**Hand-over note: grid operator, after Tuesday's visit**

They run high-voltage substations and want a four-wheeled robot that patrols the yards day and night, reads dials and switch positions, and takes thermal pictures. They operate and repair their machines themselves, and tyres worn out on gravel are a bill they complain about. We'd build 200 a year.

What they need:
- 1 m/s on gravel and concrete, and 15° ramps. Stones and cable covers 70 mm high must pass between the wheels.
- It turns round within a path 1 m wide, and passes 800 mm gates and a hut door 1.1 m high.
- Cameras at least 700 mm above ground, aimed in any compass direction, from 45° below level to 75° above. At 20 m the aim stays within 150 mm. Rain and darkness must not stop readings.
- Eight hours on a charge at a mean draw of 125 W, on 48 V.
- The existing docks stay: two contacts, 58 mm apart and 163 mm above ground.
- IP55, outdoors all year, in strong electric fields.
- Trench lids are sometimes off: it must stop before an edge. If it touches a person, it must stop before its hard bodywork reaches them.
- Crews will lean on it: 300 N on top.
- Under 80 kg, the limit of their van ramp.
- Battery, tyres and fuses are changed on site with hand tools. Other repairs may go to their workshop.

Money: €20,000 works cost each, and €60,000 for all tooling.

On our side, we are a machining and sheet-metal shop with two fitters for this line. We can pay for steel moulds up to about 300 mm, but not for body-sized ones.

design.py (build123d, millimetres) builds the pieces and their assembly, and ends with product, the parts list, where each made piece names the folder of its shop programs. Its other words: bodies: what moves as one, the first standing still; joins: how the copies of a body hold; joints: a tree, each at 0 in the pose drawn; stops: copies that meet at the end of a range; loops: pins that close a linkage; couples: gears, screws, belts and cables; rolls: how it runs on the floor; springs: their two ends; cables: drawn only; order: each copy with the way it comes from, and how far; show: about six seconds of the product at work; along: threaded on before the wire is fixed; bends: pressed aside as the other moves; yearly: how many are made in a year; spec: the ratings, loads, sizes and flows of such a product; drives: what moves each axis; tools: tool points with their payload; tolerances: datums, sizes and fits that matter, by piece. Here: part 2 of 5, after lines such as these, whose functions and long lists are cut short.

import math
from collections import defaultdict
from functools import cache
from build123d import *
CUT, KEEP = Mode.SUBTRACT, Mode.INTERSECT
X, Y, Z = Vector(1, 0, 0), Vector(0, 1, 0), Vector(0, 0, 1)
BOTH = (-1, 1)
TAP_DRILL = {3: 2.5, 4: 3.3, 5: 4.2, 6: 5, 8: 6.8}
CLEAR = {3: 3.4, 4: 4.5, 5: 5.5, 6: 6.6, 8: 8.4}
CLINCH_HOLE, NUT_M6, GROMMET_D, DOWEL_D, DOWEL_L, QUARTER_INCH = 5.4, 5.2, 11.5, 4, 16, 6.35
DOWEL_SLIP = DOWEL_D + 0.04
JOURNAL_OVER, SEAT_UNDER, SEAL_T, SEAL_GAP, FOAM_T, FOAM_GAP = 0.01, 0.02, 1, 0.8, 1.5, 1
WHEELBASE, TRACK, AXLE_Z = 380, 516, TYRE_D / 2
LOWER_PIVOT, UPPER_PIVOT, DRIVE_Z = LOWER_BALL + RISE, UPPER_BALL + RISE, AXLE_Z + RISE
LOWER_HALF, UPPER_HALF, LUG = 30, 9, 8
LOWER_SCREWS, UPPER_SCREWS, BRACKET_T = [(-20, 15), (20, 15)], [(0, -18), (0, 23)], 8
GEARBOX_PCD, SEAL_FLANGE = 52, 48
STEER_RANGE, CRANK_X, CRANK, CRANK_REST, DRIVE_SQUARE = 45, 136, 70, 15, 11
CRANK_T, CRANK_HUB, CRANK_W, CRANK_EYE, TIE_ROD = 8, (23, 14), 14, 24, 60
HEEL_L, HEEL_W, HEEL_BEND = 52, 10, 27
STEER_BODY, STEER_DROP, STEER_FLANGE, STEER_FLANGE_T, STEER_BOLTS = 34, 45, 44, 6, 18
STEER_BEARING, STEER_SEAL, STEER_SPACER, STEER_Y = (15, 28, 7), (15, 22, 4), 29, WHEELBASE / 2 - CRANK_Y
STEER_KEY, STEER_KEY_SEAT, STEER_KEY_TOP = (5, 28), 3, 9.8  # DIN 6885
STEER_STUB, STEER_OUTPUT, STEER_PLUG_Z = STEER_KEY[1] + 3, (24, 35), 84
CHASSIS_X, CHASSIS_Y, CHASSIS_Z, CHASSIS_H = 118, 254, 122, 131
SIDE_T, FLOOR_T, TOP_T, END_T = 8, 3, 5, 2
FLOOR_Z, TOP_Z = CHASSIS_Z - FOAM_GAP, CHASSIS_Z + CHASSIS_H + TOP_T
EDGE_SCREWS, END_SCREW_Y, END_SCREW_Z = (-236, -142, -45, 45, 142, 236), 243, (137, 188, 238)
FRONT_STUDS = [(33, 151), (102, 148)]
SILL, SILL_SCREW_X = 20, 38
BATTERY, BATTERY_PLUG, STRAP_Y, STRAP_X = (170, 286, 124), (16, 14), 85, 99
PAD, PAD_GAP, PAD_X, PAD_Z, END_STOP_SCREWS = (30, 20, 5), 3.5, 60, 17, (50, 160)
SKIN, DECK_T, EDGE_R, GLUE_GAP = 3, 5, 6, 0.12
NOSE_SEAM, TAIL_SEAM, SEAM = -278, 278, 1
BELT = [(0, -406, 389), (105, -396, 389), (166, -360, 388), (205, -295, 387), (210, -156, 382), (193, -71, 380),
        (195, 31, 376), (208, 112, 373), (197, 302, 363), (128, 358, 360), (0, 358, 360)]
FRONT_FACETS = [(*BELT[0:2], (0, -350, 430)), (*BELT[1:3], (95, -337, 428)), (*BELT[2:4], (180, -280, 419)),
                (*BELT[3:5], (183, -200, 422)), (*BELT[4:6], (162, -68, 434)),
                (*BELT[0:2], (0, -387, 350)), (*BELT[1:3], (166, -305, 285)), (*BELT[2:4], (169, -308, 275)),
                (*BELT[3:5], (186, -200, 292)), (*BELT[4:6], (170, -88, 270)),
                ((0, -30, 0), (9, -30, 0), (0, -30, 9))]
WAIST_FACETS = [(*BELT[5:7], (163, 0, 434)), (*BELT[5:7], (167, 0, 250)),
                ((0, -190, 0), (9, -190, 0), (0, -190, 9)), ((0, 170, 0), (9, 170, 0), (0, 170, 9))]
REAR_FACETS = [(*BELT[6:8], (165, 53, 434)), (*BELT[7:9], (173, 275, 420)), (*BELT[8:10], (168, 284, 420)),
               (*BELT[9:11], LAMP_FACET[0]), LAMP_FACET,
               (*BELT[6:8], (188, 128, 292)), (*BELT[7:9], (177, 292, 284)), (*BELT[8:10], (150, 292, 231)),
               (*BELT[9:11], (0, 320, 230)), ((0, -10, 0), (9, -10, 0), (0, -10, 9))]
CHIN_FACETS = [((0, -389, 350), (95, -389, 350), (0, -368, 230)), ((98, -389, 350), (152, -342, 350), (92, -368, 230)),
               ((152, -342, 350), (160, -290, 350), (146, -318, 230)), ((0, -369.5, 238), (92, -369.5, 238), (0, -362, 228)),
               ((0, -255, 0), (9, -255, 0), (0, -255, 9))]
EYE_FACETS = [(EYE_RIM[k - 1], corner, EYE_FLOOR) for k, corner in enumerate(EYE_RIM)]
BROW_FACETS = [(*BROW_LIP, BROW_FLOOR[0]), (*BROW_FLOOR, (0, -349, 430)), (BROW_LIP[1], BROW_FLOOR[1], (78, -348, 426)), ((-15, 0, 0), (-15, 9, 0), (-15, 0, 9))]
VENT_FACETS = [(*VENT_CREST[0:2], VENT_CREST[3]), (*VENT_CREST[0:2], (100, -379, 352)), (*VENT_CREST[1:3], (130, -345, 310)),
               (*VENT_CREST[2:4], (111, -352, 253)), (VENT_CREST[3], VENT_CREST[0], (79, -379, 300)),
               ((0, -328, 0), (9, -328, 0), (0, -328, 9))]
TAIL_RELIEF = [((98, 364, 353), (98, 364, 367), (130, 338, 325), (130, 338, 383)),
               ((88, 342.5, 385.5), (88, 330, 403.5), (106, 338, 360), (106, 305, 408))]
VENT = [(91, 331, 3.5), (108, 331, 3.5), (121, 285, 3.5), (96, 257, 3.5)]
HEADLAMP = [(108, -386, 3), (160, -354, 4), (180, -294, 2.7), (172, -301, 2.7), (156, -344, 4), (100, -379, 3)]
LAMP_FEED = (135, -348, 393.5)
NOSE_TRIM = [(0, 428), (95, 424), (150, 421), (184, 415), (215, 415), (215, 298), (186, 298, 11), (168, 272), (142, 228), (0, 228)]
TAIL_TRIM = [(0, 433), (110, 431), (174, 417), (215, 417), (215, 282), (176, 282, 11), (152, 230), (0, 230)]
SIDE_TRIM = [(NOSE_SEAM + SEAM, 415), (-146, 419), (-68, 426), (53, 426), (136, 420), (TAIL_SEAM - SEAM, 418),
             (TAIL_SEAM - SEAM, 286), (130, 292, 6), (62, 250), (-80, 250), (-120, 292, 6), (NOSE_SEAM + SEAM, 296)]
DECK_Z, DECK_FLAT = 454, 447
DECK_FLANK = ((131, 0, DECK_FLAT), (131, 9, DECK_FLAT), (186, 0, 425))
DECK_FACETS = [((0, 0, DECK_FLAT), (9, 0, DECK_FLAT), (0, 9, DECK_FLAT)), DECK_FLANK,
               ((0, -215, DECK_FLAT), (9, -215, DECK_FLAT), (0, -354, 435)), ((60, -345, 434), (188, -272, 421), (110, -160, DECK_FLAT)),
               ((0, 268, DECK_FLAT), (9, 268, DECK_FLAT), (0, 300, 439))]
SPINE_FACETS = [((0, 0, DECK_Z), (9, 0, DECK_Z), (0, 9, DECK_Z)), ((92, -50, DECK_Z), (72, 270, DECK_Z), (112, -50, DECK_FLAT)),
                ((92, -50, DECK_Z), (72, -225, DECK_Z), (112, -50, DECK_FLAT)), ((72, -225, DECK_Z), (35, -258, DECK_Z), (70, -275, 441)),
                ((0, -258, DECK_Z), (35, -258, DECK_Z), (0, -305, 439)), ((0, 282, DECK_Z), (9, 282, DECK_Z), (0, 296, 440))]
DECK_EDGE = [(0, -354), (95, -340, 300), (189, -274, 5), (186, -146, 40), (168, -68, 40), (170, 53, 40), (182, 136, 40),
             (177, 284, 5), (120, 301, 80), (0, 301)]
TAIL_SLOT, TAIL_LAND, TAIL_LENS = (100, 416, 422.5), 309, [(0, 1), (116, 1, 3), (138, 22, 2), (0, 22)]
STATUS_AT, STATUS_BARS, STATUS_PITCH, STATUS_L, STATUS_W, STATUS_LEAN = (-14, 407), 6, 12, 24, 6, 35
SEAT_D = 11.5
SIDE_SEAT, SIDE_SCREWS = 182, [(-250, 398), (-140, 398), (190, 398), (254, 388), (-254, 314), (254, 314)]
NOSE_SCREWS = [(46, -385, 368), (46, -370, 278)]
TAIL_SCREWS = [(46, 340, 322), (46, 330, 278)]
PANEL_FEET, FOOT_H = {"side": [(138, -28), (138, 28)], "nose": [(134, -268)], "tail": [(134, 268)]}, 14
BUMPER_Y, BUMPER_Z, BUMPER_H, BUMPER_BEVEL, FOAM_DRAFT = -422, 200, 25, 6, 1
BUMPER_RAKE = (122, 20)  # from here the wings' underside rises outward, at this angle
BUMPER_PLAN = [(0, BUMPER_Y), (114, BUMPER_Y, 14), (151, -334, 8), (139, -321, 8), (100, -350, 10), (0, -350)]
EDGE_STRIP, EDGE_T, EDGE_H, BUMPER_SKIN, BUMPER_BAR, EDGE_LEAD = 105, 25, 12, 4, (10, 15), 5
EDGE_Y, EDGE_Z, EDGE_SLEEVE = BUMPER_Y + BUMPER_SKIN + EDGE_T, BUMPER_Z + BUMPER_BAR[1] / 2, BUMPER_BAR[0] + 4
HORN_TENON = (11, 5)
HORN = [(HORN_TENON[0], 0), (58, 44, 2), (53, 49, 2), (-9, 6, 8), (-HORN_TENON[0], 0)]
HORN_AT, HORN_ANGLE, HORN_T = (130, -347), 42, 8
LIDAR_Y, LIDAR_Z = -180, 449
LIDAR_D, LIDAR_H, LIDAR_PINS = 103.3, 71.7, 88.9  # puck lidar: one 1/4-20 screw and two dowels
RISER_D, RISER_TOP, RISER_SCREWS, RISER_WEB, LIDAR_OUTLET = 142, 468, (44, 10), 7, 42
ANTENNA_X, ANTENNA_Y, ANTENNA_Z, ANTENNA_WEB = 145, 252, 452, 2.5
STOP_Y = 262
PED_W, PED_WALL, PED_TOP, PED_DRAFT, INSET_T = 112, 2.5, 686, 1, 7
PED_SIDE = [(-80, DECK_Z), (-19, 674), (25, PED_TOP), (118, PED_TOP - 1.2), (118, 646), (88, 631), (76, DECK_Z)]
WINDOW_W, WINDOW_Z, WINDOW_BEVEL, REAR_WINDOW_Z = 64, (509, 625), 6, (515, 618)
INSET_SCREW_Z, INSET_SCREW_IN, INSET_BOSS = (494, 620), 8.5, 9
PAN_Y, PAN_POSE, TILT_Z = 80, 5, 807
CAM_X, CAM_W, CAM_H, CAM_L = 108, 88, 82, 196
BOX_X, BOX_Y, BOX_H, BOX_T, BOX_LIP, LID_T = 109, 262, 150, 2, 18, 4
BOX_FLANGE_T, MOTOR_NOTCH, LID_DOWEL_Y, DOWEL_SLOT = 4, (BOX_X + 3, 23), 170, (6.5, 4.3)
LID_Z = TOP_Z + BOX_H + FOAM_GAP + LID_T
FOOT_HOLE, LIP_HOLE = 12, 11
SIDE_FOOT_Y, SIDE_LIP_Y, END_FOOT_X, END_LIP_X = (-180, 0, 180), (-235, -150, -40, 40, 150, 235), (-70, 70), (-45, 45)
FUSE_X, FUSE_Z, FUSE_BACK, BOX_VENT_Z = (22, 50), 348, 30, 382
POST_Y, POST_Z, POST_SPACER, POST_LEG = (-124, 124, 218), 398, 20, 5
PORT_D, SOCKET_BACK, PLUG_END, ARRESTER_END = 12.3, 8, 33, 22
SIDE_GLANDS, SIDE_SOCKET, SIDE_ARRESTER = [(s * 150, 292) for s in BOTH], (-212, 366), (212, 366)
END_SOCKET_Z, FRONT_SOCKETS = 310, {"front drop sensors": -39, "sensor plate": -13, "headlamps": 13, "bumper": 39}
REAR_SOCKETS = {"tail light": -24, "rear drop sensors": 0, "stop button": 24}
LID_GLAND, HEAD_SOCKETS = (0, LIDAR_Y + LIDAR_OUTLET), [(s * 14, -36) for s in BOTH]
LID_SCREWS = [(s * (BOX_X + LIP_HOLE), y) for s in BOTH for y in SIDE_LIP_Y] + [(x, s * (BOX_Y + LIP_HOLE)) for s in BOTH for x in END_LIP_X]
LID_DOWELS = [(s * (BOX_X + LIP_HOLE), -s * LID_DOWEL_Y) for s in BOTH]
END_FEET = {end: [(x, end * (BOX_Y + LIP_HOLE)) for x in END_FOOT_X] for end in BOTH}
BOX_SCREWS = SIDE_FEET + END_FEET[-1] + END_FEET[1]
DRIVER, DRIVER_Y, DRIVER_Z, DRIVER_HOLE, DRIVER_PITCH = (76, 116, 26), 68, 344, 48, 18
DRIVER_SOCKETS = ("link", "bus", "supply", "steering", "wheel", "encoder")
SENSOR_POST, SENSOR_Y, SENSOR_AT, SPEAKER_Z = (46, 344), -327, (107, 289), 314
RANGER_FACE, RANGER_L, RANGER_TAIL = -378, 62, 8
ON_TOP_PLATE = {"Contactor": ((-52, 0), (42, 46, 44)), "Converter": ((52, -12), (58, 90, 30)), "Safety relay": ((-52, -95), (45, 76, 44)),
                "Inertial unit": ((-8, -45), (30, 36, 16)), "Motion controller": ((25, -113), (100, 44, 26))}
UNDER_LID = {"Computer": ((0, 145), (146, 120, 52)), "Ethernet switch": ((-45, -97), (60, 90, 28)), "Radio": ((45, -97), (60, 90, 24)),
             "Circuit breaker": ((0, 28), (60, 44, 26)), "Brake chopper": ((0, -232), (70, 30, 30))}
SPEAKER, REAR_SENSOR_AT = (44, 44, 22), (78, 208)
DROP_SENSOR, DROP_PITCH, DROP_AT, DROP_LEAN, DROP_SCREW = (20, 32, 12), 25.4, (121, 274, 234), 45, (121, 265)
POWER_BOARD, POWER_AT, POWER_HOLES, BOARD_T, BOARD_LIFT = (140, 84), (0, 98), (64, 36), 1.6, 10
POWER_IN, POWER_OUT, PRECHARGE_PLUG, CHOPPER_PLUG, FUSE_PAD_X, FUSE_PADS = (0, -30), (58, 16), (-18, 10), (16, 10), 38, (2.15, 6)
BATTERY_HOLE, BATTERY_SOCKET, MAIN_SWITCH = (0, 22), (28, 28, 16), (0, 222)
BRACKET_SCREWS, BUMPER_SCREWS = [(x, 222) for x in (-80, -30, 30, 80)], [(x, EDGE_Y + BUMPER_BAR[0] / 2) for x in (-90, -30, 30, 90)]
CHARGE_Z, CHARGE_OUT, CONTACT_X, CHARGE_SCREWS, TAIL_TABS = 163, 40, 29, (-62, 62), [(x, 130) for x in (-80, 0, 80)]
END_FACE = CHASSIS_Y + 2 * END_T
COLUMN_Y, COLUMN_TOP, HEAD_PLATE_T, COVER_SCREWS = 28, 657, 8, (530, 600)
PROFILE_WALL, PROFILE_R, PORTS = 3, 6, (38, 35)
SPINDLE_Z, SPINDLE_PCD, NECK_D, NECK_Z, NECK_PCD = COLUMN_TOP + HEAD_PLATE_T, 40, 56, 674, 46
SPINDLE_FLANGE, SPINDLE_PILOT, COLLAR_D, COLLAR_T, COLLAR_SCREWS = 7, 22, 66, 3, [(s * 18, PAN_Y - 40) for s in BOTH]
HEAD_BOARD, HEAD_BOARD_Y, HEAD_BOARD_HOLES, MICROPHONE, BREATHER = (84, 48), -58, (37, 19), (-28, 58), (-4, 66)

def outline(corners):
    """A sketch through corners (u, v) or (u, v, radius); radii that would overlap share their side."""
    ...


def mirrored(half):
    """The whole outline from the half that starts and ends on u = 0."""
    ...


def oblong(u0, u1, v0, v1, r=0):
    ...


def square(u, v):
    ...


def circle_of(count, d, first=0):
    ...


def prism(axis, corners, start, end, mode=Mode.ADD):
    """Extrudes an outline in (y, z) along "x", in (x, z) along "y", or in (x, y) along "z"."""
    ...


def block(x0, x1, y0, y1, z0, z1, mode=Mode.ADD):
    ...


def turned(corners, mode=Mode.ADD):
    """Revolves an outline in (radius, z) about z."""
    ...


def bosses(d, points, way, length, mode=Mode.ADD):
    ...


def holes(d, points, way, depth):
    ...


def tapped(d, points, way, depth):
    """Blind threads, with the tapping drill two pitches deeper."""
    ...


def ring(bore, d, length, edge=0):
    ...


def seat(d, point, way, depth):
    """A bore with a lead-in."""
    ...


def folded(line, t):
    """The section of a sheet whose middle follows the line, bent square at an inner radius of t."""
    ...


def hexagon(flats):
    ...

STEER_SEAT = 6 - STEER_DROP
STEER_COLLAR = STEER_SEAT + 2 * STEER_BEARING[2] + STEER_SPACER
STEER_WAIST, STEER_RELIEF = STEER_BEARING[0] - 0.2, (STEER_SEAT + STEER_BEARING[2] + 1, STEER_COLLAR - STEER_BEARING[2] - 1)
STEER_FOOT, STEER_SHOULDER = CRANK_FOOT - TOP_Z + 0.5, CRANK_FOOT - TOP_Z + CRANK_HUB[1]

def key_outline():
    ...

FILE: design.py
@cache
def make_steering_shaft():
    """Its square is 0.02 tight in the crank, which the end screw draws up to the shoulder."""
    r, flat, top = (STEER_BEARING[0] + JOURNAL_OVER) / 2, DRIVE_SQUARE / 2 + 0.01, STEER_FLANGE_T + STEER_STUB
    eased = r - 0.015
    with BuildPart() as part:
        turned([(0, STEER_FOOT), (flat - 0.3, STEER_FOOT), (r - 0.2, STEER_FOOT + 0.8), (r - 0.2, STEER_SHOULDER), (0, STEER_SHOULDER)])
        block(-flat, flat, -flat, flat, STEER_FOOT, STEER_SHOULDER, KEEP)
        turned([(0, STEER_SHOULDER), (r - 0.2, STEER_SHOULDER), (eased, STEER_SHOULDER + 1), (eased, STEER_SEAT - 0.5), (r, STEER_SEAT), (r, STEER_COLLAR),
                (9.5, STEER_COLLAR), (9.5, STEER_FLANGE_T), (eased, STEER_FLANGE_T), (eased, top - 0.5), (r - 0.5, top), (0, top)])
        turned(oblong(STEER_WAIST / 2, r + 1, *STEER_RELIEF), CUT)
        prism("x", key_outline(), STEER_BEARING[0] / 2 - STEER_KEY_SEAT, r, CUT)
        tapped(5, [(0, 0, STEER_FOOT)], Z, 12)
    return part.part


@cache
def make_steering_key():
    floor = STEER_BEARING[0] / 2 - STEER_KEY_SEAT
    with BuildPart() as part:
        prism("x", key_outline(), floor, floor + STEER_KEY[0])
    return part.part


@cache
def make_crank():
    """Its eye and its long, bent heel are the steering's hard stops: each meets the side plate just past full lock. Turned over, it serves the other hand."""
    (hub, high), w, eye = CRANK_HUB, CRANK_W / 2, CRANK_EYE / 2
    side = [(0, hub / 2 + 1, 14), (24, w, 20), (CRANK - 20, w, 20), (CRANK - 6, eye, 20), (CRANK + eye, eye, eye - 0.5)]
    tip = [(-HEEL_L, s * HEEL_W / 2, HEEL_W / 2) for s in BOTH]
    heel = [(Vector(x, y).rotate(Axis.Z, HEEL_BEND), r) for x, y, r in (*tip, side[0])]
    with BuildPart() as part:
        prism("z", side + [(x, -y, r) for x, y, r in reversed(side)] + [(p.X, p.Y, r) for p, r in heel], -CRANK_T / 2, CRANK_T / 2)
        Cylinder(hub / 2, high)
        Box(DRIVE_SQUARE, DRIVE_SQUARE, high, mode=CUT)
        holes(8, [(CRANK, 0, CRANK_T / 2)], -Z, CRANK_T)
    return part.part


@cache
def make_steering_motor():
    """Flange, planetary gearbox, servo motor, brake and absolute encoder."""
    half = STEER_FLANGE / 2
    with BuildPart() as part:
        prism("z", oblong(-half, half, -half, half, 3), 0, 6)
        turned([(0, 6), (21, 6), (21, 56), (19.5, 56), (19.5, 59), (21, 59), (21, 100), (20, 100), (20, 120), (18.5, 120), (18.5, 132, 3), (0, 132)])
        bosses(12, [(0, 18, STEER_PLUG_Z)], Y, 12)
        bosses(STEER_BEARING[1] - 0.04, [(0, 0, 0)], -Z, STEER_FLANGE_T - STEER_COLLAR)
        holes(STEER_OUTPUT[0] + 0.1, [(0, 0, -5)], Z, STEER_OUTPUT[1] + 5)
        holes(CLEAR[4], square(STEER_BOLTS, STEER_BOLTS), Z, 6)
    return part.part


@cache
def make_steering_motor_output():
    half = STEER_KEY[0] / 2
    with BuildPart() as part:
        add(ring(STEER_BEARING[0], STEER_OUTPUT[0], STEER_OUTPUT[1] - 0.05))
        block(0, STEER_KEY_TOP, -half, half, 0, STEER_STUB, CUT)
    return part.part


# Chassis

@cache
def make_side_plate():
    """The left one; its outer face lies at x = 0."""
    top = CHASSIS_Z + CHASSIS_H
    with BuildPart() as part:
        block(-SIDE_T, 0, -CHASSIS_Y, CHASSIS_Y, CHASSIS_Z, top)
        for s in BOTH:
            axle = s * WHEELBASE / 2
            prism("x", oblong(s * 6, s * 150, CHASSIS_Z + 18, top - 18, 8), -SIDE_T, -3, CUT)
            holes(36, [(0, axle, DRIVE_Z)], -X, SIDE_T)
            holes(CLEAR[5], [(0, axle + y, DRIVE_Z + z) for y, z in circle_of(4, GEARBOX_PCD, 45)], -X, SIDE_T)
            holes(6, [(0, axle + y, LOWER_PIVOT + z) for y, z in LOWER_SCREWS] + [(0, axle + y, UPPER_PIVOT + z) for y, z in UPPER_SCREWS], -X, SIDE_T)
            holes(CLEAR[4], [(0, s * END_SCREW_Y, END_SCREW_Z[0])], -X, SIDE_T)
            holes(4, [(0, s * END_SCREW_Y, z) for z in END_SCREW_Z[1:]], -X, SIDE_T)
        tapped(4, [(-SIDE_T / 2, y, CHASSIS_Z) for y in EDGE_SCREWS], Z, 11)
        tapped(4, [(-SIDE_T / 2, y, top) for y in EDGE_SCREWS], -Z, 11)
    return part.part


@cache
def make_sill():
    """The rear one. It carries the floor's seal and screws across the end of the chassis."""
    x, y = CHASSIS_X - SIDE_T, END_FACE - END_T
    with BuildPart() as part:
        block(-x, x, y - SILL, y, CHASSIS_Z, CHASSIS_Z + SILL)
        for s in BOTH:
            tapped(4, [(s * x, END_SCREW_Y, END_SCREW_Z[0])], -s * X, 12)
            tapped(4, [(s * SILL_SCREW_X, END_SCREW_Y, CHASSIS_Z)], Z, 11)
        tapped(4, [(u, y, z) for u, z in TAIL_TABS], -Y, 11)
    return part.part


def edge_screws():
    return [(s * (CHASSIS_X - SIDE_T / 2), y) for s in BOTH for y in EDGE_SCREWS]


def floor_screws():
    return edge_screws() + square(SILL_SCREW_X, END_SCREW_Y)


def battery_screws():
    return square(STRAP_X, STRAP_Y) + square(*END_STOP_SCREWS)


def ear_screws(middle, size):
    return [(middle[0], middle[1] + s * (size[1] / 2 + 5)) for s in BOTH]


def shifted(points, x, y):
    return [(u + x, v + y) for u, v in points]


def floor_blank(t):
    prism("z", oblong(-CHASSIS_X - END_T, CHASSIS_X + END_T, -END_FACE, END_FACE, 4), 0, t)
    for x, y in square(CHASSIS_X + END_T, WHEELBASE / 2):
        block(x - END_T, x + END_T, y - LOWER_HALF - LUG - 1, y + LOWER_HALF + LUG + 1, 0, t, CUT)


def make_floor_plate():
    """With the wheels on blocks, it is lowered with the battery on it, which unplugs as it goes."""
    with BuildPart() as part:
        floor_blank(FLOOR_T)
        holes(CLEAR[4], floor_screws() + battery_screws(), Z, FLOOR_T)
    return part.part


def make_floor_gasket():
    """A shim round each screw stops its squeeze at a third."""
    x, y = CHASSIS_X - SIDE_T - 2, END_FACE - END_T - SILL - 2
    with BuildPart() as part:
        floor_blank(FOAM_T)
        prism("z", oblong(-x, x, -y, y, 4), 0, FOAM_T, CUT)
        holes(5.5, floor_screws(), Z, FOAM_T)
    return part.part


def make_top_plate():
    cranks, end = square(CRANK_X, STEER_Y), BOX_Y + BOX_LIP
    quarter = [(146, STEER_Y - 38, 6), (161, STEER_Y - 26, 6), (161, STEER_Y + 26, 6), (146, STEER_Y + 38, 6), (146, end, 16), (0, end)]
    with BuildPart() as part:
        prism("z", mirrored([(c[0], -c[1], *c[2:]) for c in reversed(quarter)] + quarter), 0, TOP_T)
        for s in BOTH:
            prism("z", oblong(-84, 84, s * (WHEELBASE / 2 - 37), s * (WHEELBASE / 2 + 58), 8), 0, TOP_T, CUT)
        holes(STEER_BODY, cranks, Z, TOP_T)
        holes(24, [BATTERY_HOLE], Z, TOP_T)
        holes(CLEAR[4], edge_screws() + square(*DROP_SCREW), Z, TOP_T)
        holes(CLEAR[5], [(s * x, y) for spots in PANEL_FEET.values() for x, y in spots for s in BOTH], Z, TOP_T)
        holes(4, BOX_SCREWS + [p for c in cranks for p in shifted(square(STEER_BOLTS, STEER_BOLTS), *c)], Z, TOP_T)
        holes(4, [p for unit in (*ON_TOP_PLATE.values(), (BATTERY_HOLE, BATTERY_SOCKET)) for p in ear_screws(*unit)], Z, TOP_T)
        holes(3, shifted(square(*POWER_HOLES), *POWER_AT), Z, TOP_T)
    return part.part


def end_plate(openings):
    """A channel round the ends of the side plates; its outer face lies at y = 0."""
    x, y, grip = CHASSIS_X + END_T / 2, -END_T / 2, END_SCREW_Y - END_FACE
    with BuildPart() as part:
        prism("z", folded([(-x, grip - 9), (-x, y), (x, y), (x, grip - 9)], END_T), CHASSIS_Z, CHASSIS_Z + CHASSIS_H)
        holes(CLEAR[4], [(-2 * x, grip, z) for z in END_SCREW_Z], X, 4 * x)
        for d, points in openings:
            holes(d, [(u, 0, z) for u, z in points], -Y, END_T)
    return part.part


def make_front_plate():
    return end_plate([(CLINCH_HOLE, BRACKET_SCREWS), (CLEAR[4], [(-x, z) for x, z in FRONT_STUDS])])


def make_rear_plate():
    return end_plate([(CLINCH_HOLE, [(x, CHARGE_Z) for x in CHARGE_SCREWS]), (CLEAR[4], TAIL_TABS), (22.4, [MAIN_SWITCH]),
                      (GROMMET_D, [(s * CONTACT_X, CHARGE_Z) for s in BOTH]), (18.4, [(s * REAR_SENSOR_AT[0], REAR_SENSOR_AT[1]) for s in BOTH])])


def make_battery():
    w, length, h = BATTERY
    with BuildPart() as part:
        prism("y", oblong(-w / 2, w / 2, 0, h, 5), -length / 2, length / 2)
        bosses(BATTERY_PLUG[0], [(*BATTERY_HOLE, h)], Z, BATTERY_PLUG[1])
        bosses(26, [(0, -40, h)], Z, 5)  # the sealed cap over its fuse
        chamfer(part.edges().group_by(Axis.Z)[-1], 1.5)
    return part.part


@cache
def make_battery_strap():
    x, top, foot = BATTERY[0] / 2 + 1.3, BATTERY[2] + PAD_GAP + 1, STRAP_X + 8
    with BuildPart() as part:
        prism("y", folded([(-foot, 1), (-x, 1), (-x, top), (x, top), (x, 1), (foot, 1)], 2), -12.5, 12.5)
        holes(CLINCH_HOLE, [(s * STRAP_X, 0) for s in BOTH], Z, 2)
    return part.part


@cache
def make_battery_stop():
    y, (screw_x, screw_y), half = BATTERY[1] / 2 + PAD_GAP + 1, END_STOP_SCREWS, PAD_X + PAD[0] / 2 + 2
    with BuildPart() as part:
        prism("x", folded([(y, PAD_Z + PAD[1] / 2 + 2), (y, 1), (screw_y + 8, 1)], 2), -half, half)
        holes(CLINCH_HOLE, [(s * screw_x, screw_y) for s in BOTH], Z, 2)
    return part.part


@cache
def make_battery_pad():
    with BuildPart() as part:
        prism("z", oblong(-PAD[0] / 2, PAD[0] / 2, -PAD[1] / 2, PAD[1] / 2, 2), 0, PAD[2])
    return part.part


def make_battery_socket():
    """z = 0 is the top plate's upper face."""
    (w, length, h), (d, high) = BATTERY_SOCKET, BATTERY_PLUG
    mouth, floor = -TOP_T - 4, FLOOR_Z + BATTERY[2] + high + 1 - TOP_Z
    with BuildPart() as part:
        prism("z", oblong(-w / 2, w / 2, -length / 2, length / 2, 4), 0, h)
        prism("z", oblong(-9, 9, -length / 2 - 10, length / 2 + 10, 3), 0, 2)
        bosses(d + 7, [(0, 0, 0)], -Z, -mouth)
        turned([(0, mouth), (d / 2 + 2, mouth), (d / 2 + 0.1, mouth + 2), (d / 2 + 0.1, floor), (0, floor)], CUT)
        holes(CLEAR[4], ear_screws((0, 0), BATTERY_SOCKET), Z, 2)
    return part.part


# Equipment box: a wall's outer face lies at x = 0. The four walls and a one-piece flange are TIG-welded tight along every seam, then coated.

def box_wall(half, foot, foot_holes, openings):
    m = -BOX_T / 2
    with BuildPart() as part:
        prism("y", folded([(math.copysign(BOX_LIP, foot), TOP_Z - m), (m, TOP_Z - m), (m, TOP_Z + BOX_H - BOX_FLANGE_T)], BOX_T), -half, half)
        holes(CLEAR[4], [(foot, y, TOP_Z) for y in foot_holes], Z, BOX_T)
        for d, points in openings:
            holes(d, [(0, *p) for p in points], -X, BOX_T)
    return part.part


def post_screws():
    return [(y, POST_Z) for y in POST_Y]


def side_wall(side):
    screws = [(side * y, z) for y, z in SIDE_SCREWS + post_screws()] + [(a * DRIVER_Y + b * DRIVER_HOLE, DRIVER_Z) for a, b in square(1, 1)]
    return box_wall(BOX_Y - BOX_T, -FOOT_HOLE, SIDE_FOOT_Y, [(CLEAR[4], screws), (PORT_D, [*SIDE_GLANDS, SIDE_SOCKET, SIDE_ARRESTER])])


def fuse_holders():
    return [*((s * x, FUSE_Z) for s in BOTH for x in FUSE_X), (0, FUSE_Z)]  # the middle one is the converter's


def end_wall(end, posts, sockets, fittings=()):
    screws = [(s * x, z) for x, z in posts for s in BOTH]
    return box_wall(BOX_X, LIP_HOLE, END_FOOT_X, [(CLEAR[4], screws), (PORT_D, [*((-end * x, END_SOCKET_Z) for x in sockets.values()), *fittings])])


def make_left_wall():
    return side_wall(1)


def make_right_wall():
    return side_wall(-1)


def make_front_wall():
    return end_wall(-1, [(x, z) for x, _, z in NOSE_SCREWS] + [SENSOR_POST], FRONT_SOCKETS)


def make_rear_wall():
    return end_wall(1, [(x, z) for x, _, z in TAIL_SCREWS], REAR_SOCKETS, [*fuse_holders(), (0, BOX_VENT_Z)])


def notched(x, y, r, floor, half):
    """An outline round the box that steps in to floor beside each steering motor."""
    mouth = half + x - floor
    quarter = [(x, STEER_Y - mouth, 4), (floor, STEER_Y - half, 4), (floor, STEER_Y + half, 4), (x, STEER_Y + mouth, 4), (x, y, r), (0, y)]
    return mirrored([(c[0], -c[1], *c[2:]) for c in reversed(quarter)] + quarter)


def lid_blank(t):
    prism("z", notched(BOX_X + BOX_LIP, BOX_Y + BOX_LIP, BOX_LIP, *MOTOR_NOTCH), 0, t)


def lid_land(t):
    """The unbroken ring on which the lid seals."""
    floor, half = MOTOR_NOTCH
    lid_blank(t)
    prism("z", notched(BOX_X - 2 * BOX_T, BOX_Y - 2 * BOX_T, 4, floor - 16, half + 8), 0, t, CUT)


def make_box_flange():
    with BuildPart() as part:
        lid_land(BOX_FLANGE_T)
        holes(CLINCH_HOLE, LID_SCREWS, Z, BOX_FLANGE_T)
        holes(DOWEL_D, LID_DOWELS, Z, BOX_FLANGE_T)
        holes(6, END_FEET[-1] + END_FEET[1], Z, BOX_FLANGE_T)  # the driver for the end walls' screws passes here
    return part.part


def make_lid_gasket():
    """A shim round each screw stops its squeeze at a third."""
    with BuildPart() as part:
        lid_land(FOAM_T)
        holes(8, LID_SCREWS, Z, FOAM_T)
        holes(CLEAR[4], LID_DOWELS, Z, FOAM_T)
    return part.part


def column_ports():
    return shifted(square(*reversed(PORTS)), 0, COLUMN_Y)


def riser_screws():
    return shifted(square(*RISER_SCREWS), 0, LIDAR_Y)


def make_box_lid():
    """A reamed hole takes one dowel, and a slot that points at it takes the other."""
    hole, slot = map(Vector, LID_DOWELS)
    with BuildPart() as part:
        lid_blank(LID_T)
        holes(CLEAR[4], LID_SCREWS + column_ports() + riser_screws(), Z, LID_T)
        holes(PORT_D, [LID_GLAND, *HEAD_SOCKETS], Z, LID_T)
        holes(DOWEL_SLIP, [hole], Z, LID_T)
        with BuildSketch(Plane(slot, x_dir=hole - slot, z_dir=Z)):
            SlotOverall(*DOWEL_SLOT)
        extrude(amount=LID_T, mode=CUT)
        holes(4, [p for unit in UNDER_LID.values() for p in ear_screws(*unit)], Z, LID_T)
    return part.part


@cache
def make_spacer(length):
    with BuildPart() as part:
        prism("z", hexagon(8), 0, length)
        holes(4, [(0, 0, 0), (0, 0, length - 12)], Z, 12)
    return part.part


@cache
def make_board_spacer():
    with BuildPart() as part:
        prism("z", hexagon(5.5), 0, BOARD_LIFT)
        bosses(3, [(0, 0, 0)], -Z, 4.5)
        holes(3, [(0, 0, BOARD_LIFT)], -Z, 6.5)
    return part.part


@cache
def make_unit(w, length, h, fins=0):
    """A cased electronic unit with two ears, and a row of keyed sockets on top."""
    with BuildPart() as part:
        prism("y", [(-w / 2, 0), (w / 2, 0), (w / 2, h - 5, 2), (-w / 2, h - 5, 2)], -length / 2, length / 2)
        prism("z", oblong(-9, 9, -length / 2 - 10, length / 2 + 10, 3), 0, 2)
        holes(CLEAR[4], ear_screws((0, 0), (w, length)), Z, 2)
        if fins:
            with Locations((0, 0, h - 5)), GridLocations((w - 12) / fins, 0, fins, 1):
                Box(4, length, 12, mode=CUT)
        block(3 - w / 2, w / 2 - 3, -7, 7, h - 12, h)
        with Locations((0, 5, h)), GridLocations(12, 0, int(w // 12) - 1 or 1, 1):
            Box(8, 1.5, 6, mode=CUT)
    return part.part


@cache
def make_servo_driver():
    """Its sockets face the middle of the box, where their plugs have room."""
    w, length, h = DRIVER
    with BuildPart() as part:
        prism("z", oblong(-w / 2, w / 2, -length / 2, length / 2, 3), 0, h - 3)
        with Locations((0, 0, h - 3)), GridLocations(0, DRIVER_PITCH, 1, len(DRIVER_SOCKETS)):
            Box(12, DRIVER_PITCH - 4, 6)
        holes(4, [(0, s * DRIVER_HOLE) for s in BOTH], Z, 10)
    return part.part


def bare_board(size, screws):
    with BuildPart() as part:
        block(-size[0] / 2, size[0] / 2, -size[1] / 2, size[1] / 2, 0, BOARD_T)
        holes(3.2, square(*screws), Z, BOARD_T)
    return part.part


def make_power_board():
    d, pitch = FUSE_PADS
    with BuildPart() as part:
        add(bare_board(POWER_BOARD, POWER_HOLES))
        holes(d, [(x + s * pitch / 2, y) for x, y in square(FUSE_PAD_X, POWER_OUT[1]) for s in BOTH], Z, BOARD_T)
    return part.part


def make_head_board():
    return bare_board(HEAD_BOARD, HEAD_BOARD_HOLES)


def make_main_switch():
    with BuildPart() as part:
        turned([(0, -24), (10, -24), (10, -10), (11, -10), (11, 0), (14.5, 0), (14.5, 4), (12, 7), (0, 7)])
        prism("z", oblong(-3, 3, -11, 11, 2), 7, 17)
    return part.part


def make_charge_block():
    """Insulating carrier of the charging contacts, on the rear plate's face."""
    with BuildPart() as part:
        loft([Plane.XZ * outline(oblong(-112, 112, -25, 27, 4)), Plane.XZ.offset(-CHARGE_OUT) * outline(oblong(-72, 72, -23, 16, 4))])
        loft([Plane.XZ * outline(oblong(-107, 107, -22, 24, 2)), Plane.XZ.offset(4 - CHARGE_OUT) * outline(oblong(-71, 71, -20, 14, 2))], mode=CUT)
        bosses(14, [(x, 0, 0) for x in CHARGE_SCREWS], Y, CHARGE_OUT - 1)
        holes(CLEAR[4], [(x, 0, 0) for x in CHARGE_SCREWS], Y, 5)
        holes(9, [(x, 4, 0) for x in CHARGE_SCREWS], Y, CHARGE_OUT)
        holes(CLEAR[6], [(s * CONTACT_X, 0, 0) for s in BOTH], Y, CHARGE_OUT)
    return part.part


@cache
def make_charge_contact():
    with BuildPart() as part:
        turned([(0, -14), (2.3, -14), (3, -13.3), (3, -2.5), (2.3, -2.5), (2.3, 0), (11, 0), (11, 4), (10, 5), (0, 5)])
    return part.part


@cache
def make_tail_tab():
    """It hangs under the tail, and ends well above the ground."""
    with BuildPart() as part:
        prism("z", oblong(-50, 6, -6, 6, 3), 0, 2)
        holes(CLEAR[4], [(0, 0)], Z, 2)
    return part.part


# Lidar and rangers slow the robot to 0.1 m/s for the last 0.3 m before anything in its way. It then stops in 6 mm: 5 in 50 ms of delay and 1 on the brakes.

def make_bumper_bracket():
    with BuildPart() as part:
        prism("x", folded([(EDGE_Y - 2, BUMPER_Z - 1.5), (-END_FACE - 1.5, BUMPER_Z - 1.5), (-END_FACE - 1.5, 234)], 3), -102, 102)
        holes(CLEAR[4], [(x, -END_FACE, z) for x, z in BRACKET_SCREWS], -Y, 3)
        holes(CLEAR[4], [(*p, BUMPER_Z) for p in BUMPER_SCREWS], -Z, 3)
    return part.part


def make_bumper_bar():
    w, h = BUMPER_BAR
    with BuildPart() as part:
        block(-EDGE_STRIP, EDGE_STRIP, EDGE_Y, EDGE_Y + w, BUMPER_Z, BUMPER_Z + h)
        holes(4, [(*p, BUMPER_Z) for p in BUMPER_SCREWS], Z, h)
        holes(EDGE_LEAD, [(0, EDGE_Y, EDGE_Z)], Y, w)
    return part.part


def horn_plane(side):
    return Plane((side * HORN_AT[0], HORN_AT[1], BUMPER_Z + BUMPER_H), X.rotate(Axis.Z, 90 - side * (90 - HORN_ANGLE)), Z)


def bumper_pocket():
    """The room for the bar and the contact edge, and the groove that takes its lead out to the rear."""
    x, front, back = EDGE_STRIP + 0.5, EDGE_Y - EDGE_T - 0.15, EDGE_Y + BUMPER_BAR[0] + 0.3
    rear = BUMPER_PLAN[-1][1] + 2
    with BuildPart() as room:
        plan = outline(mirrored([(0, front), (x, front), (x, back), (EDGE_LEAD, back), (EDGE_LEAD, rear), (0, rear)]))
        extrude(Pos(0, 0, BUMPER_Z) * plan, BUMPER_BAR[1], dir=Z, taper=FOAM_DRAFT)
    return room.part


def bumper_rakes():
    (start, angle), run = BUMPER_RAKE, 40
    with BuildPart() as room:
        for s in BOTH:
            prism("y", [(s * start, BUMPER_Z), (s * (start + run), BUMPER_Z), (s * (start + run), BUMPER_Z + run * math.tan(math.radians(angle)))], -600, 0)
    return room.part


def make_bumper():
    half, depth = HORN_TENON
    with BuildPart() as part:
        extrude(Pos(0, 0, BUMPER_Z) * outline(mirrored(BUMPER_PLAN)), BUMPER_H, dir=Z, taper=FOAM_DRAFT)
        chamfer(part.edges().group_by(Axis.Z)[-1], BUMPER_BEVEL)
        add([bumper_pocket(), bumper_rakes()], mode=CUT)
        for side in BOTH:
            extrude(horn_plane(side).offset(-depth) * outline(oblong(-half, half, -HORN_T / 2, HORN_T / 2)), depth, dir=Z, taper=-FOAM_DRAFT, mode=CUT)
    return part.part


@cache
def make_bumper_horn():
    half, depth = HORN_TENON
    with BuildPart() as part:
        prism("y", [*HORN, (-half, -depth), (half, -depth)], -HORN_T / 2, HORN_T / 2)
    return part.part


def make_contact_edge():
    """Its lead leaves in a moulded sleeve, which passes through the bar."""
    with BuildPart() as part:
        prism("x", [(0, -EDGE_H / 2), (0, EDGE_H / 2), (-EDGE_T, EDGE_H / 2, 5), (-EDGE_T, -EDGE_H / 2, 5)], -EDGE_STRIP, EDGE_STRIP)
        bosses(EDGE_LEAD - 0.2, [(0, 0, 0)], Y, EDGE_SLEEVE)
    return part.part


def make_sensor_plate():
    (x, z), top = SENSOR_AT, SENSOR_POST[1] + 9
    with BuildPart() as part:
        prism("y", mirrored([(0, z), (x - 28, z, 4), (x - 14, z - 16, 6), (x + 16, z - 16, 8), (x + 16, z + 14, 8), (SENSOR_POST[0] + 9, top, 8), (0, top)]), -3, 0)
        holes(18.4, [(s * x, 0, z) for s in BOTH], -Y, 3)
        holes(CLEAR[4], [(s * SENSOR_POST[0], 0, SENSOR_POST[1]) for s in BOTH], -Y, 3)
        holes(8, [(0, 0, SPEAKER_Z)], -Y, 3)
        holes(CLINCH_HOLE, [(u, 0, SPEAKER_Z) for _, u in ear_screws((0, 0), SPEAKER)], -Y, 3)
    return part.part


@cache
def make_ultrasonic_sensor():
    with BuildPart() as part:
        turned([(0, -28), (5, -28), (5, -20), (9, -20), (9, 0), (11, 0), (11, 12), (8, 12), (8, 11), (0, 11)])
    return part.part


@cache
def make_front_ranger():
    """Two nuts set its face flush with the mouth of the nose's vent, so that nothing stands in its beam."""
    with BuildPart() as part:
        turned([(0, -RANGER_L - RANGER_TAIL), (5, -RANGER_L - RANGER_TAIL), (5, -RANGER_L), (9, -RANGER_L), (9, 0), (8, 0), (8, -0.5), (0, -0.5)])
    return part.part


# Drop sensors: one at each corner of the chassis looks down and outward at the track of its wheel, 282 from the middle and 254 beyond the axle.

DROP_FACE = Plane((*DROP_AT[:2], 0), (1, 1, 0), (-1, 1, 0))
DROP_BLOCK_HALF = TOP_Z - TOP_T - DROP_AT[2]


@cache
def make_drop_block():
    """It sits round the corner of the end plate, and serves the other hand upside down; z = 0 is the sensor's middle."""
    side, end, (x, y, _) = CHASSIS_X + END_T + 0.2, END_FACE + 0.2, DROP_AT
    with BuildPart() as part:
        prism("z", [(x - 12, end), (side, end), (side, end - 8), (side + 8, end - 8, 2), (side + 8, y - 3, 3), (x + 17, y + 6, 2), (x + 11.5, y + 11.5, 2), (x - 12, y - 12)],
              -DROP_BLOCK_HALF, DROP_BLOCK_HALF)
        holes(4, [DROP_FACE.from_local_coords(p) for p in circle_of(4, DROP_PITCH, DROP_LEAN)], -DROP_FACE.z_dir, 5.5)
        for s in BOTH:
            holes(5, [(*DROP_SCREW, s * DROP_BLOCK_HALF)], -s * Z, 7)
    return part.part


@cache
def make_drop_sensor():
    """It lies on its side, and looks along x."""
    deep, high, t = DROP_SENSOR
    with BuildPart() as part:
        prism("z", oblong(-deep / 2, deep / 2, -high / 2, high / 2, 2), 0, t)
        block(deep / 2 - 0.5, deep / 2, -9, 9, 2, t - 2, CUT)
        holes(3.2, circle_of(2, DROP_PITCH, 90), Z, t)
    return part.part


# Body shell

def facet_plane(corners, inside):
    a, b, c = map(Vector, corners)
    normal = (b - a).cross(c - a).normalized()
    return Plane(a, z_dir=normal if normal.dot(a - Vector(inside)) > 0 else -normal)

def faceted(facets, inside, depth, low, high, sides=BOTH):
    """The convex body under the facets, with blended edges, depth below the outer skin."""
    with BuildPart() as body:
        prism("x", [(-450, low + 20), (0, low), (450, low + 20), (450, high - 20), (0, high), (-450, high - 20)], -260, 260)
        for corners in facets:
            for side in sides:
                plane = facet_plane([(side * x, y, z) for x, y, z in corners], (side * inside[0], *inside[1:]))
                if side == sides[0] or abs(plane.z_dir.X) > 1e-6:
                    split(bisect_by=plane.offset(-EDGE_R), keep=Keep.BOTTOM)
        offset(amount=EDGE_R - depth, kind=Kind.ARC)
    return body.part


def screw_seats(form, points, way, depth, rim=SKIN):
    """Dimples with a flat floor, square to the screws."""
    r = SEAT_D / 2 + 0.8 * depth
    with BuildPart() as dimple:
        turned([(0, -depth), (r, -depth, 2 + depth / 3), (r + 9, 40 - depth), (0, 40 - depth)])
    with Locations([Plane(Vector(p), z_dir=way) for p in points]):
        add(dimple.part, mode=CUT)
    if not depth:
        rims = [e for wall in form.faces().filter_by(GeomType.CONE) for e in wall.edges() if e.geom_type not in (GeomType.CIRCLE, GeomType.LINE)]
        fillet(rims, rim)


@cache
def front_fender(depth):
    return faceted(FRONT_FACETS, (0, -200, 370), depth, 205, 462)


@cache
def rear_fender(depth):
    return faceted(REAR_FACETS, (0, 200, 370), depth, 205, 462)


def nose_form(depth):
    with BuildPart() as form:
        add(front_fender(depth))
        add(faceted(CHIN_FACETS, (0, -300, 300), depth, 200, 398))
        for side in BOTH:
            add(faceted(VENT_FACETS, (102, -365, 300), depth, 220, 385, (side,)))
            add(faceted(EYE_FACETS, (110, -365, 430), -depth, 360, 470, (side,)), mode=CUT)
            add(faceted(BROW_FACETS, (30, -370, 430), -depth, 360, 470, (side,)), mode=CUT)
        screw_seats(form, [(s * x, y, z) for x, y, z in NOSE_SCREWS for s in BOTH], -Y, depth, SKIN + 1)
    return form.part


def raised(corners, depth):
    """A ridge across the tail, with sloping sides."""
    low, high, foot_low, foot_high = corners
    across = [(a, b, (0, *a[1:])) for a, b in ((low, high), (low, foot_low), (high, foot_high), (foot_low, foot_high))]
    middle = sum(map(Vector, corners), Vector()) / 4
    return faceted([*across, (low, high, foot_low)], (0, middle.Y, middle.Z), depth, 280, 460)


def tail_form(depth):
    with BuildPart() as form:
        add(rear_fender(depth))
        for corners in TAIL_RELIEF:
            add(raised(corners, depth))
        screw_seats(form, [(s * x, y, z) for x, y, z in TAIL_SCREWS for s in BOTH], Y, depth, SKIN + 1.5)
    return form.part


def side_form(depth):
    with BuildPart() as form:
        add(faceted(WAIST_FACETS, (0, 0, 370), depth, 212, 455))
        add(front_fender(depth))
        add(rear_fender(depth))
        screw_seats(form, [(SIDE_SEAT, y, z) for y, z in SIDE_SCREWS], X, depth)
    return form.part


def deck_form(depth):
    with BuildPart() as form:
        add(faceted(DECK_FACETS, (0, 0, 420), depth, 385, 520))
        add(faceted(SPINE_FACETS, (0, 0, 440), depth, 412, 520))
    return form.part


@cache
def nose_skin():
    with BuildPart() as skin:
        add(nose_form(0))
        prism("y", mirrored(NOSE_TRIM), -450, NOSE_SEAM, KEEP)
        add(nose_form(SKIN), mode=CUT)
    return skin.part


def make_nose_panel():
    with BuildPart() as part:
        add(nose_skin())
        for side in BOTH:
            prism("y", [(side * x, z, r) for x, z, r in VENT], -450, NOSE_SEAM, CUT)
            prism("z", [(side * x, y, r) for x, y, r in HEADLAMP], BELT[0][2], DECK_Z, CUT)
        holes(CLEAR[4], [(s * x, y - 1, z) for x, y, z in NOSE_SCREWS for s in BOTH], Y, SKIN + 2)
    return part.part


def tail_slot(lift):
    half, low, high = TAIL_SLOT
    return oblong(-half, half, low + lift, high + lift, 3.2)


def make_tail_panel():
    with BuildPart() as part:
        add(tail_form(0))
        prism("y", mirrored(TAIL_TRIM), TAIL_SEAM, 450, KEEP)
        add(tail_form(SKIN), mode=CUT)
        prism("y", tail_slot(0), TAIL_SEAM, 450, CUT)
        prism("y", tail_slot(3), TAIL_LAND, 450, CUT)
        holes(CLEAR[4], [(s * x, y + 1, z) for x, y, z in TAIL_SCREWS for s in BOTH], -Y, SKIN + 2)
    return part.part


@cache
def status_lines():
    """Both ends, in (y, z), of each bar of the status light."""
    half = Vector(0, STATUS_L / 2).rotate(Axis.Z, STATUS_LEAN)
    return [[(STATUS_AT[0] + (k - (STATUS_BARS - 1) / 2) * STATUS_PITCH + s * half.X, STATUS_AT[1] + s * half.Y) for s in BOTH] for k in range(STATUS_BARS)]


def status_bars(width):
    with BuildSketch(Plane.YZ) as bars:
        with Locations(STATUS_AT), GridLocations(STATUS_PITCH, 0, STATUS_BARS, 1):
            SlotCenterToCenter(STATUS_L, width, 90 + STATUS_LEAN)
    return bars.sketch


def on_waist(point, side=1):
    """The upper waist facet, with its origin at (y, z)."""
    facet = facet_plane([(side * x, y, z) for x, y, z in WAIST_FACETS[0]], (0, 0, 0))
    return Plane(facet.intersect(Axis((0, *point), X)), z_dir=facet.z_dir)


def make_left_panel():
    with BuildPart() as part:
        add(side_form(0))
        prism("x", SIDE_TRIM, 120, 250, KEEP)
        add(side_form(SKIN), mode=CUT)
        holes(CLEAR[4], [(SIDE_SEAT + 1, y, z) for y, z in SIDE_SCREWS], -X, SKIN + 2)
        extrude(status_bars(STATUS_W), 250, dir=X, mode=CUT)
    return part.part


def make_right_panel():
    with BuildPart() as part:
        mirror(make_left_panel(), Plane.YZ)
    return part.part


def make_deck():
    with BuildPart() as part:
        add(deck_form(0))
        prism("z", mirrored(DECK_EDGE), 410, 470, KEEP)
        add(deck_form(DECK_T), mode=CUT)
        prism("z", oblong(-CAM_H / 2 - 1, CAM_H / 2 + 1, HEAD_SOCKETS[0][1] - 24, COLUMN_Y + CAM_W / 2 + 1, 7), 410, 470, CUT)
        holes(LIDAR_D + 2, [(0, LIDAR_Y, DECK_Z)], -Z, 30)
        holes(22.4, [(0, STOP_Y, DECK_Z)], -Z, 30)
        holes(10, [(s * ANTENNA_X, ANTENNA_Y, DECK_Z) for s in BOTH], -Z, 30)
    return part.part


def panel_foot(kind, side):
    """A block that is bonded into a panel's lower edge, and screwed to the top plate from below."""
    depth, end = SKIN + GLUE_GAP, 1 if kind == "tail" else -1
    if kind == "side":
        room, plan = faceted(WAIST_FACETS, (0, 0, 370), depth, 212, 455), oblong(130, 190, -40, 40, 4)
    else:
        room = rear_fender(depth) if kind == "tail" else front_fender(depth)
        plan = [(x, end * y, 3) for x, y in ((126, 260), (142, 260), (150, 280), (190, 280), (190, 310), (112, 310), (112, 283), (126, 283))]
    with BuildPart() as part:
        prism("z", [(side * x, y, r) for x, y, r in plan], TOP_Z, TOP_Z + FOOT_H)
        add(room, mode=KEEP)
        holes(5, [(side * x, y, TOP_Z) for x, y in PANEL_FEET[kind]], Z, 9)
    return part.part


def make_left_side_foot():
    return panel_foot("side", 1)


def make_right_side_foot():
    return panel_foot("side", -1)


def make_left_nose_foot():
    return panel_foot("nose", 1)


def make_right_nose_foot():
    return panel_foot("nose", -1)


def make_left_tail_foot():
    return panel_foot("tail", 1)


def make_right_tail_foot():
    return panel_foot("tail", -1)


# Lamps and deck fittings

@cache
def make_left_headlamp():
    with BuildSketch(Plane.XY.offset(BELT[0][2])) as lens:
        offset(outline(HEADLAMP), amount=-0.1)
    with BuildPart() as part:
        extrude(lens.sketch, 40, dir=Z)
        add(nose_skin(), mode=KEEP)
        bosses(5, [LAMP_FEED], -Y, 17.5)
    return part.part


def make_right_headlamp():
    with BuildPart() as part:
        mirror(make_left_headlamp(), Plane.YZ)
    return part.part


def make_left_status_lens():
    facet, (front, *_, rear) = on_waist(STATUS_AT), status_lines()
    border = zip((*front, *reversed(rear)), ((-3, -5), (-10, 5), (3, 5), (10, -5)))
    with BuildPart() as part:
        prism("x", [(y + dy, z + dz, 3) for (y, z), (dy, dz) in border], 120, 250)
        split(bisect_by=facet.offset(-SKIN - GLUE_GAP), keep=Keep.BOTTOM)
        extrude(status_bars(STATUS_W - 0.4), 250, dir=X)
        split(bisect_by=facet, keep=Keep.BOTTOM)
        split(bisect_by=facet.offset(-2 * SKIN), keep=Keep.TOP)
    return part.part


def make_right_status_lens():
    with BuildPart() as part:
        mirror(make_left_status_lens(), Plane.YZ)
    return part.part


@cache
def make_round_lamp(d, length):
    with BuildPart() as part:
        turned([(0, -length), (d / 2, -length), (d / 2, 0, 1), (0, 0)])
    return part.part


def make_tail_lens():
    with BuildPart() as part:
        prism("z", mirrored(TAIL_LENS), GLUE_GAP, GLUE_GAP + 2)
    return part.part


def make_tail_light():
    with BuildPart() as part:
        block(-TAIL_SLOT[0] - 6, TAIL_SLOT[0] + 6, 5, 23, -SKIN - 3, -SKIN)
    return part.part


@cache
def make_deck_post():
    """It stands on the lid's edge; its leg, whose inner face lies at x = 0, is screwed to the box from the side."""
    top, low = DECK_FLAT - DECK_T, POST_Z - 7
    with BuildPart() as part:
        prism("y", [(0, low), (POST_LEG, low), (POST_LEG, LID_Z + 8), (-1, top), (-17, top), (-12, LID_Z), (0, LID_Z)], -8, 8)
        holes(CLEAR[4], [(0, 0, POST_Z)], X, POST_LEG)
    return part.part


def make_lidar():
    r = LIDAR_D / 2
    with BuildPart() as part:
        turned([(0, 0), (r, 0), (r, 20), (r - 1, 20), (r - 1, LIDAR_H - 14), (r, LIDAR_H - 14), (r, LIDAR_H, 3), (0, LIDAR_H)])
        holes(QUARTER_INCH, [(0, 0, 0)], Z, 7)
        holes(DOWEL_SLIP, circle_of(2, LIDAR_PINS), Z, 5.5)
        bosses(9, [(0, LIDAR_OUTLET, 0)], -Z, 4)
    return part.part


def make_lidar_riser():
    h, x, y = LIDAR_Z - LID_Z, RISER_SCREWS[0] + 7, RISER_SCREWS[1] + 7
    with BuildPart() as part:
        prism("z", oblong(-x, x, -y, y, 7), 0, h)
        prism("z", oblong(14 - x, x - 14, 4 - y, y - 4, 7), 0, h - RISER_WEB, CUT)
        holes(CLEAR[6], [(0, 0, h)], -Z, RISER_WEB)
        holes(DOWEL_D, circle_of(2, LIDAR_PINS), Z, h)
        holes(5, circle_of(2, LIDAR_PINS), Z, h - 11)
        tapped(4, square(*RISER_SCREWS), Z, 10)
    return part.part


def make_lidar_collar():
    h, r = RISER_TOP - DECK_Z, LIDAR_D / 2 + 0.5
    with BuildPart() as part:
        turned([(RISER_D / 2 - 9, 0), (RISER_D / 2, 0), (RISER_D / 2, 1), (r + 2.5, h), (r, h), (r, h - 4)])
    return part.part


@cache
def make_antenna_foot():
    """z = 0 is its top; the underside follows the deck."""
    flank = facet_plane([(x - ANTENNA_X, y, z - ANTENNA_Z) for x, y, z in DECK_FLANK], (0, 0, -100))
    with BuildPart() as part:
        turned([(3.3, -20), (14, -20), (10, 0, 2), (3.3, 0)])
        prism("z", hexagon(8.3), -20, -ANTENNA_WEB, CUT)
        split(bisect_by=flank, keep=Keep.TOP)
    return part.part


@cache
def make_antenna_socket():
    """An SMA bulkhead jack, crimped on its coaxial lead; z = 0 is the top of the foot."""
    with BuildPart() as part:
        bosses(QUARTER_INCH, [(0, 0, 8)], -Z, 8 + ANTENNA_WEB)
        prism("z", hexagon(8), -ANTENNA_WEB - 2.5, -ANTENNA_WEB)
        bosses(4.5, [(0, 0, 0)], -Z, 14)
    return part.part


@cache
def make_antenna():
    whip = [p for z in (52, 142) for p in ((1.2, z), (3.8, z + 2), (3.8, z + 5), (2, z + 7), (3.8, z + 9), (3.8, z + 12), (1.2, z + 14))]
    with BuildPart() as part:
        turned([(0, 8.5), (QUARTER_INCH / 2, 8.5), (QUARTER_INCH / 2, 2.5), (5, 2.5), (5, 0), (8.5, 0), (8.5, 8), (6, 10), (2.5, 34), (1.2, 36), *whip,
                (1.2, 184), (2.2, 185), (2.2, 200, 1), (0, 200)])
    return part.part


def make_stop_button():
    with BuildPart() as part:
        turned([(0, -32), (10, -32), (10, -13), (11, -13), (11, 0), (13, 0), (13, 3), (8, 5), (8, 11), (13, 11), (13, 21, 3), (0, 22)])
    return part.part


# Pedestal

def housing_section():
    """The outer and inner outline of the extrusion that column and camera housings are cut from."""
    w, h = CAM_W / 2, CAM_H / 2
    return oblong(-w, w, -h, h, PROFILE_R), ported(w - PROFILE_WALL, h - PROFILE_WALL, PORTS)


def ported(w, h, port):
    """A room with a screw boss in each corner."""
    u, v = port[0] - 4, port[1] - 4
    return mirrored([(0, -h), (u, -h), (u, -v, 3), (w, -v), (w, v), (u, v, 3), (u, h), (0, h)])


def extrusion(outer, inner, ports, half):
    with BuildPart() as part:
        prism("z", outer, -half, half)
        prism("z", inner, -half, half, CUT)
        holes(TAP_DRILL[4], [(*p, -half) for p in square(*ports)], Z, 2 * half)
        for s in BOTH:
            holes(4, [(*p, s * half) for p in square(*ports)], -s * Z, 14)
    return part.part


def make_column():
    """Its +x side faces the tail."""
    half, middle = (COLUMN_TOP - LID_Z) / 2, (COLUMN_TOP + LID_Z) / 2
    with BuildPart() as part:
        add(extrusion(*housing_section(), PORTS, half))
        holes(3, [(CAM_W / 2, 0, z - middle) for z in COVER_SCREWS], -X, PROFILE_WALL)
    return part.part


def spindle_screws(turn=0):
    """They lie behind the column, where a driver reaches them from below."""
    return circle_of(6, SPINDLE_PCD, turn)[:4]


def spindle_dowel(turn=0):
    """It keeps the pan's zero when the head is taken off."""
    return circle_of(6, SPINDLE_PCD, turn)[4:5]


def make_head_plate():
    w, front = CAM_H / 2, COLUMN_Y - CAM_W / 2
    with BuildPart() as part:
        prism("z", mirrored([(0, front), (w, front, 6), (w, PAN_Y + 5, 10), (22, PAN_Y + 29, 10), (0, PAN_Y + 29)]), 0, HEAD_PLATE_T)
        holes(CLEAR[4], column_ports() + shifted(spindle_screws(), 0, PAN_Y), Z, HEAD_PLATE_T)
        holes(4, COLLAR_SCREWS, Z, HEAD_PLATE_T)
        holes(DOWEL_D, shifted(spindle_dowel(), 0, PAN_Y), Z, HEAD_PLATE_T)
        seat(SPINDLE_PILOT, (0, PAN_Y, HEAD_PLATE_T), -Z, HEAD_PLATE_T)
    return part.part


PED_FRONT = facet_plane([(0, *PED_SIDE[0]), (9, *PED_SIDE[0]), (0, *PED_SIDE[1])], (0, 0, 500))
COLUMN_BACK = COLUMN_Y + CAM_W / 2


def pedestal_half(y):
    return PED_W / 2 - (y - PED_SIDE[1][0]) * math.tan(math.radians(PED_DRAFT))


def on_inset(depth):
    """The four screw places, depth behind the pedestal's front."""
    (y0, z0), (y1, z1) = PED_SIDE[:2]
    front = [(y0 + (y1 - y0) * (z - z0) / (z1 - z0), z) for z in INSET_SCREW_Z]
    return [Vector(s * (pedestal_half(y + INSET_BOSS) - PED_WALL - INSET_SCREW_IN), y + depth, z) for y, z in front for s in BOTH]


@cache
def pedestal_form(depth):
    front, *corners, rear = PED_SIDE
    front, rear = (tuple(Vector(foot) * 1.1 - Vector(top) * 0.1)[:2] for foot, top in ((front, corners[0]), (rear, corners[-1])))
    with BuildSketch(Plane.YZ) as side:
        offset(outline([front, *((*c, 8) for c in corners), rear]), amount=-depth)
    with BuildPart() as form:
        extrude(side.sketch, PED_W, both=True)
        prism("z", mirrored([(0, -100), *((pedestal_half(y) - depth, y) for y in (-100, 130)), (0, 130)]), 400, 700, KEEP)
        chamfer([e for e in form.edges() if abs(e.center().X) > PED_W / 3 and e.center().Z > DECK_Z], 5 - 0.6 * depth)
        split(bisect_by=Plane.XY.offset(DECK_Z - depth))
    return form.part


def window_mouth(depth):
    """The bevel all round the front recess, grown by depth."""
    low, high = (PED_FRONT.intersect(Axis((0, 0, z), Y)) for z in (WINDOW_Z[0] - 2, WINDOW_Z[1]))
    front = Plane((low + high) / 2, X, PED_FRONT.z_dir)
    with BuildPart() as room:
        for out in (1, -WINDOW_BEVEL - depth):
            grow = out + 1.4 * depth
            with BuildSketch(front.offset(out)):
                RectangleRounded(WINDOW_W + 2 * grow, (high - low).length + 2 * grow, 10 + grow)
        loft()
    return room.part


def recess(width, heights, floor, way, depth):
    """A drafted recess that opens along the way from its floor, grown by depth."""
    w = width / 2 + depth
    face = Pos(0, floor - way.Y * depth) * (Plane.XZ * outline(oblong(-w, w, heights[0] - depth, heights[1] + depth, width / 8 + depth))).face()
    with BuildPart() as room:
        extrude(face if face.normal_at().dot(way) > 0 else -face, 60, taper=-1)
        fillet(room.edges().group_by(Axis((0, 0, 0), way))[0], 1.5 + depth)
        if way.Y < 0:
            add(window_mouth(depth))
    return room.part


@cache
def inset_zone():
    """The inset takes the pedestal's front and the slope over it."""
    slope = facet_plane([(0, *PED_SIDE[1]), (9, *PED_SIDE[1]), (0, *PED_SIDE[2])], (0, 0, 500))
    with BuildPart() as zone:
        block(-200, 200, -200, PED_SIDE[2][0] + 2, 350, 800)
        add(zone.part.split(PED_FRONT.offset(-INSET_T), Keep.BOTTOM).split(slope.offset(-INSET_T), Keep.BOTTOM), mode=CUT)
    return zone.part


def pedestal_shell(mode, *window):
    with BuildPart() as shell:
        add(recess(*window, PED_WALL))
        add(pedestal_form(0), mode=KEEP)
    with BuildPart() as part:
        add(pedestal_form(0))
        add(pedestal_form(PED_WALL), mode=CUT)
        add(inset_zone(), mode=mode)
        add(shell.part)
        add(recess(*window, 0), mode=CUT)
    return part.part


REAR_WINDOW = (WINDOW_W, REAR_WINDOW_Z, COLUMN_BACK + PED_WALL, Y)
FRONT_WINDOW = (WINDOW_W - 2 * WINDOW_BEVEL, (WINDOW_Z[0] + 2, WINDOW_Z[1] - WINDOW_BEVEL), COLUMN_Y - CAM_W / 2 - PED_WALL - 0.5, -Y)


def neck_slot():
    """It opens to the front, so the cover slides off with the head in place."""
    r = NECK_D / 2 + 1.5
    with BuildPart() as slot:
        prism("z", [(-r - 1.5, 0), (r + 1.5, 0), (r, PAN_Y + r, r - 1), (-r, PAN_Y + r, r - 1)], PED_TOP - 5, PED_TOP + 2)
    return slot.part
